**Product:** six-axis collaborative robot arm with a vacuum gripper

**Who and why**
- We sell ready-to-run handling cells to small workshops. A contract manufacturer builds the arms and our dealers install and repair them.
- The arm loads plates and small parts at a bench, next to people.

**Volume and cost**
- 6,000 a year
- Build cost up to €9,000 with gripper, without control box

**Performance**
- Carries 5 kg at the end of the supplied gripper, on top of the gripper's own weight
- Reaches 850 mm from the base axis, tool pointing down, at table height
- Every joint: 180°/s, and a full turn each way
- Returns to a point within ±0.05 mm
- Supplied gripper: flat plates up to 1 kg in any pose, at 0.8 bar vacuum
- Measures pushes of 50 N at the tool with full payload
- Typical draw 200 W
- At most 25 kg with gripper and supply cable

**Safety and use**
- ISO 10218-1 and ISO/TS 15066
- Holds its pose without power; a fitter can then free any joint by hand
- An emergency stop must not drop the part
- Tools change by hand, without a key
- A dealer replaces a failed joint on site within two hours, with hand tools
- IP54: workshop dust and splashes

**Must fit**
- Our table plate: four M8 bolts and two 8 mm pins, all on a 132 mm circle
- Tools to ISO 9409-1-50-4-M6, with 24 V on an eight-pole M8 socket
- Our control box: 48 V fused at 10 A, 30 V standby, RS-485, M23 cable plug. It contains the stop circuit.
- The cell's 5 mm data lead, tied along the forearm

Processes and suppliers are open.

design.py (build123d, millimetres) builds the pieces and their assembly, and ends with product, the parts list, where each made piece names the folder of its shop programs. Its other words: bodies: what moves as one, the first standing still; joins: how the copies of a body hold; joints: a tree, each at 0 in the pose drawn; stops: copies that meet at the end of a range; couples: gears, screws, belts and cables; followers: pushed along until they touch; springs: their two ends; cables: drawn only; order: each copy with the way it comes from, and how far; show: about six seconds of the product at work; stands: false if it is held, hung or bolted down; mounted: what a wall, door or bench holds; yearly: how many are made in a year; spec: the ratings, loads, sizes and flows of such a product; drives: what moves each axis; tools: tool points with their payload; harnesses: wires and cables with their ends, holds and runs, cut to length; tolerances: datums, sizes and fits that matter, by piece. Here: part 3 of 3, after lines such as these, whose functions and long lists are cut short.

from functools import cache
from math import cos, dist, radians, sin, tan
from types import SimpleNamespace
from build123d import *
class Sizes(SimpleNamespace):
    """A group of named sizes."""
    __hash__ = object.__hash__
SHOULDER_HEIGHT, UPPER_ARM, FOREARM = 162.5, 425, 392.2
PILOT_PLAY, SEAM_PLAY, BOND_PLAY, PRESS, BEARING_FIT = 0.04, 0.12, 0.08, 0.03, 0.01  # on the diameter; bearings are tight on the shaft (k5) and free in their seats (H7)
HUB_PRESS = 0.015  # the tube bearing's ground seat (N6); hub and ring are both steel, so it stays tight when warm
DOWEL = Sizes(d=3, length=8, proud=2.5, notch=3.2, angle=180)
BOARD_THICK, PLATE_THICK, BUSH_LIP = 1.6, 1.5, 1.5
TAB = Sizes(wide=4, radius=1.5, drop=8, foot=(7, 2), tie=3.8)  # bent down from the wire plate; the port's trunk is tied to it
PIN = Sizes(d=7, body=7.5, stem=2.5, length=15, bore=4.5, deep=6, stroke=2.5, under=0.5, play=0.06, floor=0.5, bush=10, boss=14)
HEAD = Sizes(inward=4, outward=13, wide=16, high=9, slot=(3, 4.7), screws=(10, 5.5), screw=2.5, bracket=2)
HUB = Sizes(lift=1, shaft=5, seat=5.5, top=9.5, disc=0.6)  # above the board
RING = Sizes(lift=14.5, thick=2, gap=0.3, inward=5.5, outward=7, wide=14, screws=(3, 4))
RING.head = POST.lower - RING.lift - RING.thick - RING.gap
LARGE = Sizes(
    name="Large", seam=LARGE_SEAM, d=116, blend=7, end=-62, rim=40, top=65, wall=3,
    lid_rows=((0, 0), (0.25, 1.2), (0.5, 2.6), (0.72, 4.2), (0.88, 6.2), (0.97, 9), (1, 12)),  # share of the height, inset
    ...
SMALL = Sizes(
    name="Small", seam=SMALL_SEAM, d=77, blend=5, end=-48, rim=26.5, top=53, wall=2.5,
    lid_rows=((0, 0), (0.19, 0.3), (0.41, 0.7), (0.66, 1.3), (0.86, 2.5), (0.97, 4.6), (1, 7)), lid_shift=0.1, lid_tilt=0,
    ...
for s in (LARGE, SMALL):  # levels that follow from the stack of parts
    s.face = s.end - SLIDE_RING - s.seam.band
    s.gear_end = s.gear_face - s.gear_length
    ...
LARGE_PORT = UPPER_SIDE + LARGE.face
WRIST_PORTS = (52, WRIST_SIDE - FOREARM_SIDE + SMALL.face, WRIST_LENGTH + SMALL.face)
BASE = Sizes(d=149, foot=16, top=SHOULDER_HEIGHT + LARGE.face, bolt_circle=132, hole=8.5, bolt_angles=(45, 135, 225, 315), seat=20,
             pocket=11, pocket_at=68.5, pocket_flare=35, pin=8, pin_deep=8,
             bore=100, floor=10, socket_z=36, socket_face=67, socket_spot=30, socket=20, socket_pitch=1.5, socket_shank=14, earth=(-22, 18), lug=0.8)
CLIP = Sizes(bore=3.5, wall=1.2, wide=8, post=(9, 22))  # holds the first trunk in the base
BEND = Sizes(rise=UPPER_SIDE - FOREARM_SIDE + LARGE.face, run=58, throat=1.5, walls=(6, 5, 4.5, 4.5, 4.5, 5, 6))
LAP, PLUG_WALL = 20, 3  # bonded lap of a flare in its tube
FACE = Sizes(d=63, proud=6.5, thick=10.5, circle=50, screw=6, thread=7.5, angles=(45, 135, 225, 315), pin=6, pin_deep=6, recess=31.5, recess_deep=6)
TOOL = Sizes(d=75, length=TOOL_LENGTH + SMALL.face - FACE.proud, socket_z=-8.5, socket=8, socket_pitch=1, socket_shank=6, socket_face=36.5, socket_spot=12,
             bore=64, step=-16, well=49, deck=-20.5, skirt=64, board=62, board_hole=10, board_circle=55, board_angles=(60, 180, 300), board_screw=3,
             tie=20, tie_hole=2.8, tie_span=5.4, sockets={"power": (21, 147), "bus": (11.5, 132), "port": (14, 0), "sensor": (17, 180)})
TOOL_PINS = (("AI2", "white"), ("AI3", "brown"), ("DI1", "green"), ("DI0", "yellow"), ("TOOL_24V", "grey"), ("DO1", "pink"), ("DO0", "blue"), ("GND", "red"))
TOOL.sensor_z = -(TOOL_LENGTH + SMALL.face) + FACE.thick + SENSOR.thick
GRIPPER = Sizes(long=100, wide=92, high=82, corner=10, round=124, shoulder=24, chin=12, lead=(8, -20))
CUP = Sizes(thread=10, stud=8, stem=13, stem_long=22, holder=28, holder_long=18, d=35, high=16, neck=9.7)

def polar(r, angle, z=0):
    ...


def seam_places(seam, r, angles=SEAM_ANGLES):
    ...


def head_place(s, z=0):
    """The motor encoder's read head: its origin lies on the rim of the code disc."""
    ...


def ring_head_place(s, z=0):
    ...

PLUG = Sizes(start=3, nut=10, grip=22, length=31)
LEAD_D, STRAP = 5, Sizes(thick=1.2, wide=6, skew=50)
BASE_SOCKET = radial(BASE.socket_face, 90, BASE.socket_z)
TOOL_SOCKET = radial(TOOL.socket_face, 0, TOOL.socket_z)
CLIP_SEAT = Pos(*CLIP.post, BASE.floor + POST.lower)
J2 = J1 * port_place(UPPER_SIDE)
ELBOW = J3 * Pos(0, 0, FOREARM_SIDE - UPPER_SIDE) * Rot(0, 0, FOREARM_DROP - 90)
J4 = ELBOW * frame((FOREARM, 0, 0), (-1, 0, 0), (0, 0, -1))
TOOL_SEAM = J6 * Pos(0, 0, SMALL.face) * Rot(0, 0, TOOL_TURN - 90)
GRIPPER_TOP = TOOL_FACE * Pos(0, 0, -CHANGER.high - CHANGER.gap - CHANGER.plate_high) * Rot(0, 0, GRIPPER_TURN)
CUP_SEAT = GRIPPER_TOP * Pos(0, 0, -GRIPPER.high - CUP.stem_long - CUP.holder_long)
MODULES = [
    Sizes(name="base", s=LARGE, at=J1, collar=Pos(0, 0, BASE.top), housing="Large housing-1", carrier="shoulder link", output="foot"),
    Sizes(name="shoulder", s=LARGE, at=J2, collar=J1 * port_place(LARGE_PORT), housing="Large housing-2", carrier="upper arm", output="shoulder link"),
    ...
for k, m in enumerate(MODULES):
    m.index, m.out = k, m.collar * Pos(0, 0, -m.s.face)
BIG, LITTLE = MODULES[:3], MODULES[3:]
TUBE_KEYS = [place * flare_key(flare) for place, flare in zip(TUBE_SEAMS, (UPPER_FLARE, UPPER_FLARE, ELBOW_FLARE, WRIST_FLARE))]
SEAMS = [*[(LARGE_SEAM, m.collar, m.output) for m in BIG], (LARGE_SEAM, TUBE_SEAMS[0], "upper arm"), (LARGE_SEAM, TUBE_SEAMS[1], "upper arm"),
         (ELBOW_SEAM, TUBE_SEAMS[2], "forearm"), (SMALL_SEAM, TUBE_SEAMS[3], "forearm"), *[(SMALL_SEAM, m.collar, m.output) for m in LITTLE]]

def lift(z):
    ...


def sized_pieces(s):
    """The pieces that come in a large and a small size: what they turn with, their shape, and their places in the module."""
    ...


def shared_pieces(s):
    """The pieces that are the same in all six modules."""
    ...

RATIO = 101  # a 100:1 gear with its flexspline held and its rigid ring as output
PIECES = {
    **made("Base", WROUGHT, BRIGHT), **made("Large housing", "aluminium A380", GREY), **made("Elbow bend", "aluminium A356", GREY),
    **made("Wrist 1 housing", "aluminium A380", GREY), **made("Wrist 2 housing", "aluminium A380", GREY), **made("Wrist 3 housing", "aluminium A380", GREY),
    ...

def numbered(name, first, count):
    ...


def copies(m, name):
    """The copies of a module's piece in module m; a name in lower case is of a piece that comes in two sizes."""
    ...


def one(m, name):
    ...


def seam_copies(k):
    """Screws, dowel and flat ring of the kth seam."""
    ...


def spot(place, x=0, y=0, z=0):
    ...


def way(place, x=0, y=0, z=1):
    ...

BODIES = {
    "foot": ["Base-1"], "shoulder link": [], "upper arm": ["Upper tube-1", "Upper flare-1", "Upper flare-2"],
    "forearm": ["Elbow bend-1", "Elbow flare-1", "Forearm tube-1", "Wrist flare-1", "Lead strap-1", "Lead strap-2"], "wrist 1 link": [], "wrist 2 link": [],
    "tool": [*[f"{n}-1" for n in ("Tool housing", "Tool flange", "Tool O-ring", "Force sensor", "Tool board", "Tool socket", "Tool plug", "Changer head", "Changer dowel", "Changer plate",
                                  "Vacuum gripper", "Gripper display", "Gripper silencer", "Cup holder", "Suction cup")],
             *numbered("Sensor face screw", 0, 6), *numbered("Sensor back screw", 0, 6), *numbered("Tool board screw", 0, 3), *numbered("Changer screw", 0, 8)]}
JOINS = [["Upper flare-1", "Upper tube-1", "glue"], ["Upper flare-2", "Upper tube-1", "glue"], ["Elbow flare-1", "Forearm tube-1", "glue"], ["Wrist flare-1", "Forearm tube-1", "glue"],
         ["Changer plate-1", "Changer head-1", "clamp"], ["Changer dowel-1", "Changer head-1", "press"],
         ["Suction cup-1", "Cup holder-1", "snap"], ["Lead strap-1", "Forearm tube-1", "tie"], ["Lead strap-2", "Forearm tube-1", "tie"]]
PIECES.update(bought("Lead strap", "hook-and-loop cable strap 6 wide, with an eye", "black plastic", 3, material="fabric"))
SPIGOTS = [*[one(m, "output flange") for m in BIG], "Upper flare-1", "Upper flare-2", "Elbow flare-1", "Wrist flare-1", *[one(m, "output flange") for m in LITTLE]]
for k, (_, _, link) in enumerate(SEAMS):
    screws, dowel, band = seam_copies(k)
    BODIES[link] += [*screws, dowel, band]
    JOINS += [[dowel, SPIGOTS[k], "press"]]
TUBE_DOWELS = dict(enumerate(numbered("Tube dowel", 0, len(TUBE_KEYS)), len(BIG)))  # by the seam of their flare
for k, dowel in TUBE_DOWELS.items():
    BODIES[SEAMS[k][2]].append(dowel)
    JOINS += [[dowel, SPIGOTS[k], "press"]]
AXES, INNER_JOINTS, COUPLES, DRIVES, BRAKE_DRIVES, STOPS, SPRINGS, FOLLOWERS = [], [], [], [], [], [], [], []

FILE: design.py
for m in MODULES:
    s, rotor, star, brake, plunger = m.s, f"{m.name} rotor", f"{m.name} brake star", f"{m.name} brake pin", f"{m.name} brake plunger"
    links = {"housing": m.carrier, "output": m.output, "ring": m.output, "rotor": rotor, "star": star, "brake": brake, "plunger": plunger}
    BODIES[m.carrier].append(m.housing)
    for name, (side, _, _) in {**sized_pieces(s), **shared_pieces(s)}.items():
        BODIES.setdefault(links[side], []).extend(copies(m, name))
    shaft, flange = one(m, "input shaft"), one(m, "output flange")
    JOINS += [[one(m, "stator"), m.housing, "glue"], [one(m, "rotor"), shaft, "glue"], [one(m, "wave generator"), shaft, "press"],
              *[[ring, shaft, "press"] for ring in copies(m, "bearing inner ring")], *[[clip, shaft, "snap"] for clip in copies(m, "circlip")],
              [one(m, "shaft seal"), one(m, "seal plate"), "press"], [one(m, "cable tube"), flange, "glue"], [one(m, "seal plate"), m.housing, "glue"],
              [one(m, "code disc"), one(m, "encoder hub"), "glue"], [one(m, "tube bearing outer ring"), one(m, "encoder hub"), "press"],
              [one(m, "tube bearing inner ring"), one(m, "cable tube"), "glue"], [one(m, "bore circlip"), m.housing, "snap"], [one(m, "Brake bush"), m.housing, "press"],
              [one(m, "Solenoid foot"), one(m, "drive board"), "solder"], [one(m, "lid gasket"), one(m, "lid"), "glue"],
              [one(m, "Lid label"), one(m, "lid"), "glue"]]
    # Base and shoulder stand on their outputs and carry their own housings round
    inner, outer, sense = (m.output, m.carrier, -1) if m.index < 2 else (m.carrier, m.output, 1)
    pin = polar(*s.pin_at, s.pin_z)
    # The range is the controller's; the elbow folds the wrist onto the arm or the shoulder sooner, and the cell's program keeps it away
    AXES.append({"name": m.name, "type": "hinge", "on": inner, "moves": outer, "at": spot(m.at), "axis": way(m.at), "range": [-360, 360]})
    INNER_JOINTS += [{"name": rotor, "type": "hinge", "on": m.carrier, "moves": rotor, "at": spot(m.at), "axis": way(m.at)},
                     # The star slips between two bronze washers (friction 0.15) at 2.5 N m (large) or 0.36; the shim sets it to 240 to 260, or 34 to 38 N m at the joint.
                     # If the friction falls to 0.12, 192 and 27 N m are left, 1.5 times what the stretched, loaded arm asks (124 and 17.9).
                     # If it rises to 0.2, 347 and 51 N m stay under what the gears bear in an emergency stop (369 and 70).
                     {"name": star, "type": "hinge", "on": rotor, "moves": star, "at": spot(m.at), "axis": way(m.at), "holds_by": [copies(m, "friction washer")[1], one(m, "brake star")]},
                     *[{"name": n, "type": "slide", "on": m.carrier, "moves": n, "at": spot(m.at, *pin), "axis": way(m.at), "range": [0, PIN.stroke]} for n in (plunger, brake)]]
    FOLLOWERS.append({"joint": brake, "between": [one(m, "Brake pin"), one(m, "Solenoid plunger")], "toward": 1})
    COUPLES.append({"follows": rotor, "drive": m.name, "ratio": sense * RATIO, "between": [one(m, "wave generator"), one(m, "circular spline")], "unit": True})
    # Rated: large 1.7 N m x 101 x 0.75, within the gear's 140; small the gear's own 14. The peaks are the controller's limits
    DRIVES.append({"joint": m.name, "by": [one(m, "stator"), one(m, "rotor")], "rated": 128 if s is LARGE else 14, "peak": 150 if s is LARGE else 28, "speed": 180, "brake": True})
    BRAKE_DRIVES.append({"joint": plunger, "by": [one(m, "Brake solenoid"), one(m, "Solenoid plunger")], "rated": 2, "peak": 3.5, "speed": 100})
    STOPS += [{"joint": plunger, "at": end, "between": [one(m, "Solenoid plunger"), one(m, "Brake solenoid")]} for end in (0, PIN.stroke)]
    SPRINGS.append({"copy": one(m, "Brake spring"), "from": [m.carrier, spot(m.at * lift(-PIN.floor), *pin)], "to": [brake, spot(m.at * lift(PIN.deep), *pin)]})


# ================================================================ order of assembly
# Every screw but those of the lids and the earth goes in with medium threadlocker
def put(names, direction=None, travel=None):
    names = [names] if isinstance(names, str) else names
    return {"put": names, "from": direction, "travel": travel} if direction else {"put": names}


def group(name, *steps):
    return {"group": name, "steps": list(steps)}


def dowel_step(k):
    seam, place, _ = SEAMS[k]
    return put(seam_copies(k)[1], way(place * seam_places(seam, 0, [DOWEL.angle])[0]), 20)


def seam_steps(k):
    """The screws go in crosswise, then the band is stretched over them."""
    (seam, place, _), (screws, _, band) = SEAMS[k], seam_copies(k)
    return [*[put(screws[i], way(place * seam_places(seam, 0)[i]), 20) for i in (4, 9, 0, 5, 3, 6, 2, 8, 1, 7)], {"put": [band], "in_place": "opened"}]


def module_steps(m):
    s, of = m.s, lambda *names: [c for n in names for c in copies(m, n)]
    rear, front, far = way(m.at), way(m.at, z=-1), 1.6 * s.d
    front_ring, rear_ring = of("bearing inner ring")
    aside, key = way(m.at * head_place(s), 1, 0, 0), way(m.at, *polar(1, s.key_angle))
    clips, washers = of("circlip"), of("friction washer")
    clutch = [clips[0], washers[0], *of("brake star"), washers[1], *of("clutch spring", "clutch shim"), clips[1]]
    # The shaft is pressed into the rear bearing against a sleeve that backs its inner ring from the lid side.
    # The clutch is run in and its slip torque measured before the board goes on, while the shim can be changed.
    # The magnet ring is locked last, with a feeler gauge under its read head; the finished module is then zeroed, and is exchanged whole.
    return [
        group(f"{m.name} shaft", put(of("input shaft")), put(of("rotor"), rear, far)),
        group(f"{m.name} hub", put(of("encoder hub")), put(of("tube bearing inner ring", "tube bearing outer ring"), rear, 20), put(of("code disc"), rear, 20)),
        group(f"{m.name} seal", put(of("seal plate")), put(of("shaft seal"), front, 20)),
        group(f"{m.name} board", put(of("drive board")), put(of("Brake solenoid", "Solenoid foot", "Solenoid plunger"), rear, 20)),
        group(f"{m.name} plate", put(of("wire plate")), put(of("Output read head"), front, 20), put(of("Output head screw"), rear, 20)),
        group(f"{m.name} module", put(m.housing), put(of("Brake bush"), rear, far), put([rear_ring, *of("rear bearing outer ring")], front, far), put(of("bore circlip"), front, far),
              put(of("stator"), front, far), put(f"@{m.name} shaft", front, far), put(f"@{m.name} seal", front, far),
              put(of("flexspline", "roller outer ring", "roller inner ring", "circular spline", "wave generator"), front, far), put(of("gear screw"), front, far),
              put([front_ring, *of("front bearing outer ring")], front, far),
              *[put(of(n), front, far) for n in ("bearing spring", "O-ring", "output flange", "flange screw", "Grease plug", "cable tube", "slide ring")],
              dowel_step(SPIGOTS.index(one(m, "output flange"))),
              *[put(copy, rear, far) for copy in (*of("Brake spring", "Brake pin"), *clutch)],
              put(f"@{m.name} board", rear, far), *[put(of(n), rear, far) for n in ("Board post", "Encoder bracket")], put(f"@{m.name} hub", rear, far), put(of("Hub set screw"), key, 6),
              {"put": of("Motor read head"), "path": [[3 * v for v in aside], [60 * v for v in rear]]},
              put(of("Read head screw"), rear, far), put(of("magnet ring"), rear, far),
              put(f"@{m.name} plate", rear, far), put(of("Lid post"), rear, far), put(of("Ring set screw"), key, 6))]


def lid_steps(m):
    return [group(f"{m.name} lid", put(one(m, "lid")), put(one(m, "lid gasket"), way(m.at, z=-1), 60), put(one(m, "Lid label"), way(m.at, z=-1), 60)), put(f"@{m.name} lid", way(m.at), 60), put(copies(m, "Lid screw"), way(m.at), 25)]


def tube_steps(name, tube, *ends):
    flares = [group(f"{name} end {n}", put(SPIGOTS[k]), dowel_step(k), put(TUBE_DOWELS[k], way(TUBE_KEYS[k - len(BIG)]), 20)) for n, k in enumerate(ends, 1)]
    return [*flares, group(name, put(tube), *[put(f"@{name} end {n}", way(SEAMS[k][1], z=-1), 40) for n, k in enumerate(ends, 1)])]


def coupled(what, k, sense):
    """Closes the kth seam: sense is 1 where the spigot comes to the collar, -1 where the collar comes to the spigot."""
    return [put(what, way(SEAMS[k][1], z=sense), 40), *seam_steps(k)]


ABOVE, BELOW = [0, 0, 1], [0, 0, -1]
ORDER = [
    *[step for m in MODULES for step in module_steps(m)], *tube_steps("upper tube", "Upper tube-1", 3, 4), *tube_steps("forearm tube", "Forearm tube-1", 5, 6),
    group("tool face", put("Tool flange-1"), put("Tool O-ring-1", ABOVE, 20), put("Force sensor-1", ABOVE, 20), put(numbered("Sensor face screw", 0, 6), ABOVE, 20)),
    group("tool end", put("Tool housing-1"), put("@tool face", BELOW, 30), put(numbered("Sensor back screw", 0, 6), ABOVE, 50), put("Tool board-1", ABOVE, 50),
          put(numbered("Tool board screw", 0, 3), ABOVE, 50), put("Tool socket-1", way(TOOL_SEAM * TOOL_SOCKET), 20)),
    group("gripper", put(["Vacuum gripper-1", "Gripper display-1", "Gripper silencer-1"]), put("Changer plate-1", ABOVE, 20), put(numbered("Changer screw", 4, 4), ABOVE, 60),
          put("Cup holder-1", BELOW, 20), put("Suction cup-1", BELOW, 20)),
    put("Base-1"), put("Base socket-1", way(BASE_SOCKET), 30), put("Earth washer-1", ABOVE, 120), put("Earth screw-1", ABOVE, 120),
    put("Clip post-1", ABOVE, 120), put("Cable clip-1", ABOVE, 120), put("Clip screw-1", ABOVE, 120),
    *coupled("@base module", 0, 1), *coupled("@shoulder module", 1, 1), *coupled("@upper tube", 3, 1), *coupled("@elbow module", 4, -1),
    *coupled("Elbow bend-1", 2, -1), *coupled("@forearm tube", 5, 1), *coupled("@wrist 1 module", 6, -1), *coupled("@wrist 2 module", 7, -1),
    *coupled("@wrist 3 module", 8, -1), *coupled("@tool end", 9, -1), *[put(one(m, "wire bush"), way(m.at), 20) for m in MODULES],
    *[step for m in MODULES for step in lid_steps(m)],
    group("changer", put("Changer head-1"), put("Changer dowel-1", ABOVE, 20)), put("@changer", BELOW, 20),
    put(numbered("Changer screw", 0, 4), BELOW, 40), put("@gripper", BELOW, 30), put("Tool plug-1", way(TOOL_SEAM * TOOL_SOCKET), 20),
    {"put": ["Lead strap-1", "Lead strap-2"], "in_place": "tied"}]


# ================================================================ wiring
SOCKET_REFS = {"port power": "J1", "port bus": "J2", "bore power": "J3", "bore bus": "J4", "motor": "J5", "motor encoder": "J6", "output encoder": "J7", "wrist power": "J9"}
LARGE.cut = {"port power": 34, "port bus": 36, "bore power": 62, "wrist power": 62, "bore bus": 70, "motor": 66, "motor encoder": 30, "output encoder": 28}  # free lengths
SMALL.cut = {"port power": 30, "port bus": 32, "bore power": 38, "bore bus": 55, "motor": 70, "motor encoder": 25, "output encoder": 20}
TOOL.cut = {"power": 32, "bus": 30, "port": 22, "sensor": 35}
BASE.cut = 33
TRUNK_CUT = (197, 194, 446, 588, 169, 142, 142)
LEAD_COLOURS = ("red", "yellow", "green", "black")
# The 48 V of a trunk: wire size, wires a pole (each in a contact of its own), and the bundle's diameter with the bus pair
MAIN_FEED, FOREARM_FEED = Sizes(gauge=22, wires=3, d=3.7), Sizes(gauge=18, wires=1, d=3.3)
WRIST_FEED, HAND_FEED = Sizes(gauge=24, wires=1, d=2.3), Sizes(gauge=26, wires=1, d=2.1)


def plug(m, name):
    return {"board": one(m, "drive board"), "ref": SOCKET_REFS[name], "keyed": "like sockets have the same nets, or lie out of the lead's reach"}


def lead(copy, place, at, out, row, pitch):
    return {"on": copy, "by": "lead", "at": spot(place, *at), "out": way(place, *out), "row": way(place, *row), "pitch": pitch}


def bore_side(m, power="bore power"):
    """The end of a trunk that comes up the cable tube, is gripped by the bush and drops to the board: ends, hold, tails, and points that lead away.
    This end is threaded first, from the output side, one plug after the other; the slit bush goes on behind them.
    Over its latch the wrists' Nano-Fit plug needs a hole of 8.1 and has 9; the large joints' Micro-Fit needs 12.5 and has 14."""
    s, top, sockets, bush = m.s, m.s.plate_z + 10, {"power": power, "bus": "bore bus"}, one(m, "wire bush")
    tails = {kind: [s.cut[name], *[spot(m.at, *polar(r, s.sockets[name][1], top)) for r in (s.sockets[name][0] - 9, 9)]] for kind, name in sockets.items()}
    hold = {"by": bush, "at": spot(m.at, z=s.plate_z + PLATE_THICK / 2), "along": way(m.at), "after": bush}
    return {kind: plug(m, name) for kind, name in sockets.items()}, hold, tails, [spot(m.at), spot(m.at, z=s.face)]


def port_side(m, feed):
    """The end of a trunk that comes in at the side port and up through the board's notch, and is tied to the wire plate's tab."""
    s, x, y = m.s, m.s.tab[0] + feed.d / 2, m.s.tab[1]
    (px, py, _), bus = polar(*s.sockets["port power"]), s.sockets["port bus"][0]
    tails = {"power": [s.cut["port power"], spot(m.at, (px + x) / 2, (py + y) / 2, s.plate_z + 8)],
             "bus": [s.cut["port bus"], spot(m.at, bus + 2, -1, s.plate_z - 2), spot(m.at, (bus + x) / 2 + 1, 0, s.plate_z + 4)]}
    hold = {"tie": one(m, "wire plate"), "at": spot(m.at, x, y, s.plate_z - TAB.tie), "along": way(m.at)}
    return {kind: plug(m, f"port {kind}") for kind in tails}, hold, tails, [spot(m.at, x, y - 1, s.board_z), spot(m.at, x + 3, 1, 3)]


def base_pins(height, pitch):
    return lead("Base socket-1", BASE_SOCKET * lift(-BASE.socket_shank), (height, 0, 0), (0, 0, -1), (0, 1, 0), pitch)


def base_side():
    eye = CLIP_SEAT * Pos(-CLIP.post[0], 0, CLIP.bore / 2 + CLIP.wall)
    return {"socket": base_pins(1, 1.8)}, {"by": "Cable clip-1", "at": spot(eye), "along": [0, 1, 0], "after": "Cable clip-1"}, {"socket": [BASE.cut]}, [[0, 4, BASE.socket_z + 8]]


def tool_side():
    ends, low = {"power": {"board": "Tool board-1", "ref": "J1"}, "bus": {"board": "Tool board-1", "ref": "J2"}}, TOOL.step + BOARD_THICK + HAND_FEED.d / 2
    tails = {"power": [TOOL.cut["power"], spot(TOOL_SEAM, -14, 16, -2.5)], "bus": [TOOL.cut["bus"], spot(TOOL_SEAM, -9, 13, -3)]}
    hold = {"tie": "Tool board-1", "at": spot(TOOL_SEAM, 0, TOOL.tie, low), "along": way(TOOL_SEAM, 1, 0, 0)}
    return ends, hold, tails, [spot(TOOL_SEAM, 10, TOOL.tie - 1, low + 1), spot(TOOL_SEAM, 11, 10, low + 1), spot(TOOL_SEAM, 4, 3, low + 2.5)]


def trunk(k, name, near, far, feed, amps, between=()):
    """48 V and the RS-485 pair from one board to the next, held on both sides of its joint. It is crimped and tested on the bench.
    Against noise it has two loose turns between its holds; a third turn of the joint shortens it by about 1, which its slack gives."""
    ends, holds, runs = {}, {}, []
    for side, (plugs, hold, tails, _) in (("in", near), ("out", far)):
        holds[side] = hold
        for kind, end in plugs.items():
            ends[f"{side}_{kind}"] = end
            runs.append({"via": [f"{side}_{kind}", *tails[kind], side], **({"cover": "twisted"} if kind == "bus" else {})})
    runs.append({"via": ["in", TRUNK_CUT[k], *near[3], *between, *far[3][::-1], "out"], "cover": "twisted"})
    poles = [("+48V", "red")] * feed.wires + [("GND", "black")] * feed.wires
    wires = [*[(net, f"power.{n}", f"AWG{feed.gauge} PTFE flex {colour}", round(amps / feed.wires, 1)) for n, (net, colour) in enumerate(poles, 1)],
             ("BUS_A", "bus.1", "AWG26 PTFE flex white", 0.06), ("BUS_B", "bus.2", "AWG26 PTFE flex black", 0.06)]
    if feed is not MAIN_FEED:
        wires[0] = ("FUSED_48V>+48V", *wires[0][1:])
    wires = [[net, f"in_socket.{n}" if "in_socket" in ends else f"in_{pin}", f"out_{pin}", *rest] for n, (net, pin, *rest) in enumerate(wires, 1)]
    return {"name": f"Trunk to {name}", "after": f"@{name}", "ends": ends, "holds": holds, "runs": runs, "wires": wires}


def unit_lead(name, after, unit, socket, via, wires):
    return {"name": name, "after": after, "ends": {"unit": unit, "board": socket}, "runs": [["unit", *via, "board"]],
            "wires": [[net, f"unit.{n}", f"board.{n}", *rest] for n, (net, *rest) in enumerate(wires, 1)]}


def signal_wires(*nets):
    return [(net, f"AWG30 PTFE {colour}", 0.05) for net, colour in zip(("+3V3", *nets, "GND"), LEAD_COLOURS)]


def module_leads(m):
    s, title, x, y = m.s, m.name.capitalize(), m.s.notch[0] + 3, 3.5 - m.s.notch[1] / 2
    head, ring, (mx, my, _) = m.at * head_place(s, s.board_top + HEAD.bracket), m.at * ring_head_place(s, s.plate_z), polar(*s.sockets["motor"])
    gauge, amps, pitch = (16, 11, 2.2) if s is LARGE else (20, 2.5, 2)
    return [
        unit_lead(f"{title} motor leads", one(m, "Board post"), lead(one(m, "stator"), m.at, (s.lead_x, 0, s.stack_z[1] + s.end_turn), (0, 0, 1), (0, 1, 0), pitch),
                  {**plug(m, "motor"), "fitted_in_place": s is SMALL},  # a wrist motor's crimped contacts click into their housing after threading
                  [s.cut["motor"], spot(m.at, x - 3, y / 2, s.star_z - 1), spot(m.at, x, y, s.board_z - 1), spot(m.at, x + 1, y, s.plate_z - 4), spot(m.at, (x + mx) / 2, (y + my) / 2, s.plate_z + 4)],
                  [(phase, f"AWG{gauge} PTFE {colour}", amps) for phase, colour in zip("UVW", ("blue", "green", "yellow"))]),
        unit_lead(f"{title} motor encoder lead", one(m, "Read head screw"), lead(one(m, "Motor read head"), head, (5.5, 0, HEAD.high), (0, 0, 1), (1, 0, 0), 0.8),
                  plug(m, "motor encoder"), [s.cut["motor encoder"]], signal_wires("ENC_A", "ENC_B")),
        unit_lead(f"{title} output encoder lead", one(m, "Ring set screw"), lead(one(m, "Output read head"), ring, (RING.outward, 0, -RING.head / 2), (1, 0, 0), (0, 1, 0), 0.8),
                  plug(m, "output encoder"), [s.cut["output encoder"]], signal_wires("SSI_CLK", "SSI_DATA"))]


M1, M2, M3, M4, M5, M6 = MODULES
OUTLET = TOOL_SEAM * TOOL_SOCKET
# Thin-walled, fine-stranded PTFE wires slide on each other, and bear a whole turn each way within the cable tube alone: AWG22 386 degrees in its 129, AWG26 383 in its 97.
# The thicker wires through elbow and wrist 1 go on freely in the bend and in wrist 2's long port. Every trunk bears the fuse before it.
HARNESSES = [
    trunk(0, "base module", base_side(), bore_side(M1), MAIN_FEED, 10), trunk(1, "shoulder module", port_side(M1, MAIN_FEED), bore_side(M2), MAIN_FEED, 9),
    trunk(2, "elbow module", port_side(M2, MAIN_FEED), port_side(M3, MAIN_FEED), MAIN_FEED, 6, [spot(J2, x) for x in (LARGE_PORT + LAP, UPPER_ARM - LARGE_PORT - LAP)]),
    trunk(3, "wrist 1 module", bore_side(M3, "wrist power"), port_side(M4, FOREARM_FEED), FOREARM_FEED, 4, [spot(ELBOW, 12, 0, 14), spot(ELBOW, BEND.run), spot(J4, WRIST_PORTS[0])]),
    trunk(4, "wrist 2 module", bore_side(M4), port_side(M5, WRIST_FEED), WRIST_FEED, 3), trunk(5, "wrist 3 module", bore_side(M5), port_side(M6, HAND_FEED), HAND_FEED, 2),
    trunk(6, "tool end", bore_side(M6), tool_side(), HAND_FEED, 1), *[harness for m in MODULES for harness in module_leads(m)],
    unit_lead("Force sensor lead", "Tool board screw-1", lead("Force sensor-1", TOOL_SEAM, (-2.5, 0, TOOL.sensor_z), (0, 0, 1), (0, 1, 0), 0.8), {"board": "Tool board-1", "ref": "J4"},
              [TOOL.cut["sensor"], spot(TOOL_SEAM, -3, 0, TOOL.step), spot(TOOL_SEAM, -13, 0, -4.5)], signal_wires("FT_TX", "FT_RX")),
    unit_lead("Tool socket leads", "Tool socket-1", lead("Tool socket-1", OUTLET, (0, 0, -TOOL.socket_shank), (0, 0, -1), (0, 1, 0), 0.8),
              {"board": "Tool board-1", "ref": "J3", "fitted_in_place": True}, [TOOL.cut["port"], spot(TOOL_SEAM, 18, 0, -4)],
              [(net, f"AWG28 PTFE {colour}", 0.6) for net, colour in TOOL_PINS]),
    {"name": "Gripper lead", "after": "Tool plug-1",
     "ends": {"arm": {"on": "Tool socket-1", "drawn": "Tool plug-1", "by": "M8 8", "at": spot(OUTLET, z=PLUG.start + PLUG.length), "out": way(OUTLET)},
              "gripper": {"on": "Vacuum gripper-1", "by": "mould", "at": spot(GRIPPER_TOP, GRIPPER.long / 2, *GRIPPER.lead), "out": way(GRIPPER_TOP, 1, 0, 0)}},
     "runs": [["arm", 175, [245, -440, 258], "gripper"]],
     "cables": [{"kind": "8x0.14 cable", "d": LEAD_D, "from": "arm", "to": "gripper", "cores": [[net, str(n), str(n), colour, 0.6] for n, (net, colour) in enumerate(TOOL_PINS, 1)]}]},
    {"name": "Earth lead", "after": "Earth screw-1",
     "ends": {"socket": base_pins(-6, 3), "ring": {"on": "Earth screw-1", "by": "ring M4", "at": [*BASE.earth, BASE.floor + BASE.lug], "out": [1, 0, 0], "row": ABOVE}},
     "runs": [["socket", 52, "ring"]], "wires": [["PE", "socket.1", "ring.1", "1.5 mm2 green-yellow"]]}]
# The first trunk comes on the base socket and the last is plugged into the tool board beforehand; each is threaded up its joint as the seam closes
for harness, side, step in ((HARNESSES[0], "out", "Base socket-1"), (HARNESSES[len(MODULES)], "in", "Tool socket-1")):
    for item in (harness["ends"][f"{side}_power"], harness["ends"][f"{side}_bus"]):
        item["after"] = harness["after"]
    harness["after"] = step

# ================================================================ close fits
# ISO 286: lower and upper deviation for each nominal diameter
FIT_LIMITS = {"K6": {50: (-0.015, 0.003), 70: (-0.015, 0.004), 85: (-0.018, 0.004), 110: (-0.018, 0.004)},  # the turned 50 pilot may be 0.002 tighter than K6
              "k5": {17: (0.001, BEARING_FIT), 25: (0.002, 0.011)},  # the small journal may reach its drawn size, 0.001 over k5
              "N6": {18: (-0.02, -0.009), 27: (-0.024, -0.011)},
              "H7": {31.5: (0, 0.025)}}


def held_to(fit, nominal, z, allowance=0):
    """Limits of a round face on the piece's axis, counted from its drawn size, which is the nominal one plus the allowance."""
    return {"at": [0, 0, z], "d": round(nominal + allowance, 3), "size": [round(limit - allowance, 3) for limit in FIT_LIMITS[fit][nominal]]}


def close_fits(s, housings):
    """The seats that centre a module's gear, and those of its turning bearing rings."""
    bore, _, wide = s.bearing_size
    return {**{housing: [held_to("K6", s.gear, (s.end + s.gear_face) / 2)] for housing in housings},
            f"{s.name} output flange": [held_to("K6", s.spline, s.gear_end + s.pilot / 2)],
            f"{s.name} input shaft": [held_to("k5", bore, z + wide / 2, BEARING_FIT) for z in (s.front_z, s.rear_z)],
            f"{s.name} encoder hub": [held_to("N6", s.tube_bearing_size[1], (HUB.seat + HUB.top) / 2, -HUB_PRESS)]}


CLOSE_FITS = {**close_fits(LARGE, ["Large housing"]), **close_fits(SMALL, [f"Wrist {n} housing" for n in (1, 2, 3)]),
              "Tool flange": [held_to("H7", FACE.recess, FACE.recess_deep / 2)]}  # ISO 9409-1

ARM_GRAMS, GRIPPER_GRAMS = 20600, 1000  # the arm with its cable; changer, gripper and cup: an estimate
product = {
    "name": "Six-axis collaborative robot arm, 5 kg, 850 mm, with vacuum gripper",
    "yearly": 6000,
    "pieces": PIECES, "bodies": BODIES, "joins": JOINS, "joints": AXES + INNER_JOINTS, "couples": COUPLES, "stops": STOPS, "springs": SPRINGS, "followers": FOLLOWERS,
    "drives": DRIVES + BRAKE_DRIVES,
    # The 5 kg are the arm's rating, for which drives and brakes are sized at the tool point. With the tool level they ask more of wrists 1 and 2
    # than their gears' mean of 14 N m but less than their peak, so the controller allows that pose for a part of the cycle only.
    "tools": [{"on": "Cup holder-1", "at": spot(CUP_SEAT, z=-CUP.high), "payload_kg": 5}],  # here they come on top
    # Rails: 48 V, 10 A (20 A for a second) from the control box, through the base socket and the seven trunks to J1/J3 of each drive board and J1 of the tool board.
    #   Fuses, all slow: 10 A in the control box for the trunks as far as the elbow (3 x AWG22 a pole, 15 A); 5 A before J9 of the elbow's board for the forearm's (AWG18, 11 A);
    #   3.15 A before J3 of each wrist's board for the next (AWG24, 5 A, or AWG26, 3.3 A). A 58 V diode on each drive board clamps the rail.
    #   Standby: 30 V, 2 A from the control box through a diode onto the same wires, past the stop's contactors. It feeds only the 3.3 V and 24 V converters (0.9 A).
    #   On each drive board 12 V, 0.6 A (U8) for the gates of bridge and brake, and 3.3 V, 0.3 A (U9) for processors and encoders.
    #   On the tool board 24 V, 0.75 A (U3, fuse F1) for the tool socket and the gripper, and 3.3 V, 0.3 A (U4). PE: base socket to the earth screw.
    # Bus: RS-485 along the same trunks, to J2/J4 of each drive board and J2 of the tool board, where it ends in 120 ohm. A TVS array (SM712) guards each of these sockets.
    # Each motor: bridge Q1-Q6 of its own board (100 V; large 11 A, 13 A peak; small 2.5 A, 3.6 A peak), J5, motor leads.
    # Each brake: Q7 (driver U11) and Q8 in series, with the solenoid soldered in at J8 (48 V, 1 A to release, then 0.14 A); without current its spring lifts the pin into the star.
    #   The brakes are released one by one, each after its motor has backed the star off the pin.
    # Each motor encoder: timer inputs at J6, motor encoder lead. Each output encoder: SSI at J7, output encoder lead.
    # Force sensor: serial port at J4 of the tool board, force sensor lead. Gripper: J3 of the tool board, tool socket leads, gripper lead.
    # The stop button is on the control box's pendant (stop category 1): the motors brake the arm along a ramp, and at standstill, or after 0.5 s at most,
    #   two contactors cut the 48 V and the run telegrams end. In each joint two channels then act. The processor U6 shuts the bridge and Q7.
    #   The monitor U10 takes the 12 V from the gate drivers and Q8; it does so at once if the joint leaves the ramp, or if travel or current differ from U6's report.
    #   Without either, the 12 V goes off under 41.6 V. Neither the standby's 30 V nor the 40 V of a coasting motor can drive a joint or keep a brake released.
    #   The gripper runs on through a stop, on the standby rail. If the mains fail, its check valve and shut release valve keep the vacuum until it has leaked away.
    # The control box burns the braking energy. There is no fan: the stators are bonded into the castings, which shed their heat.
    "harnesses": HARNESSES, "cables": [], "order": ORDER,
    "tolerances": {piece: {"features": features} for piece, features in CLOSE_FITS.items()},
    "show": [{"move": {"shoulder": 10, "elbow": 0, "wrist 1": 10}, "seconds": 1},
             {"move": {"shoulder": 0, "elbow": -25, "wrist 1": -25}, "seconds": 1},
             {"move": {"base": 90, "wrist 2": 45, "wrist 3": 180}, "seconds": 1.5},
             {"move": {"base": 60, "shoulder": 18, "elbow": -14, "wrist 1": 4, "wrist 2": 0, "wrist 3": -180}, "seconds": 2},
             {"move": {"base": 0, "shoulder": 0, "elbow": 0, "wrist 1": 0, "wrist 3": 0}, "seconds": 1.5}],
    "stands": False, "mounted": ["Base-1"],  # by four M8 bolts, which belong to the table
    "spec": {"grams": ARM_GRAMS + GRIPPER_GRAMS, "volts": 48, "watts": 200, "ip": 54, "mates": [["Base-1", "PCD 132"], ["Tool flange-1", "PCD 50"]],
             "flows": [{"of": "air", "bar": 0.8, "in": spot(CUP_SEAT, z=-CUP.high / 2), "out": spot(GRIPPER_TOP, z=CUP.stud - GRIPPER.high - 1), "bore": 3}]}}  # 0.8 bar of vacuum
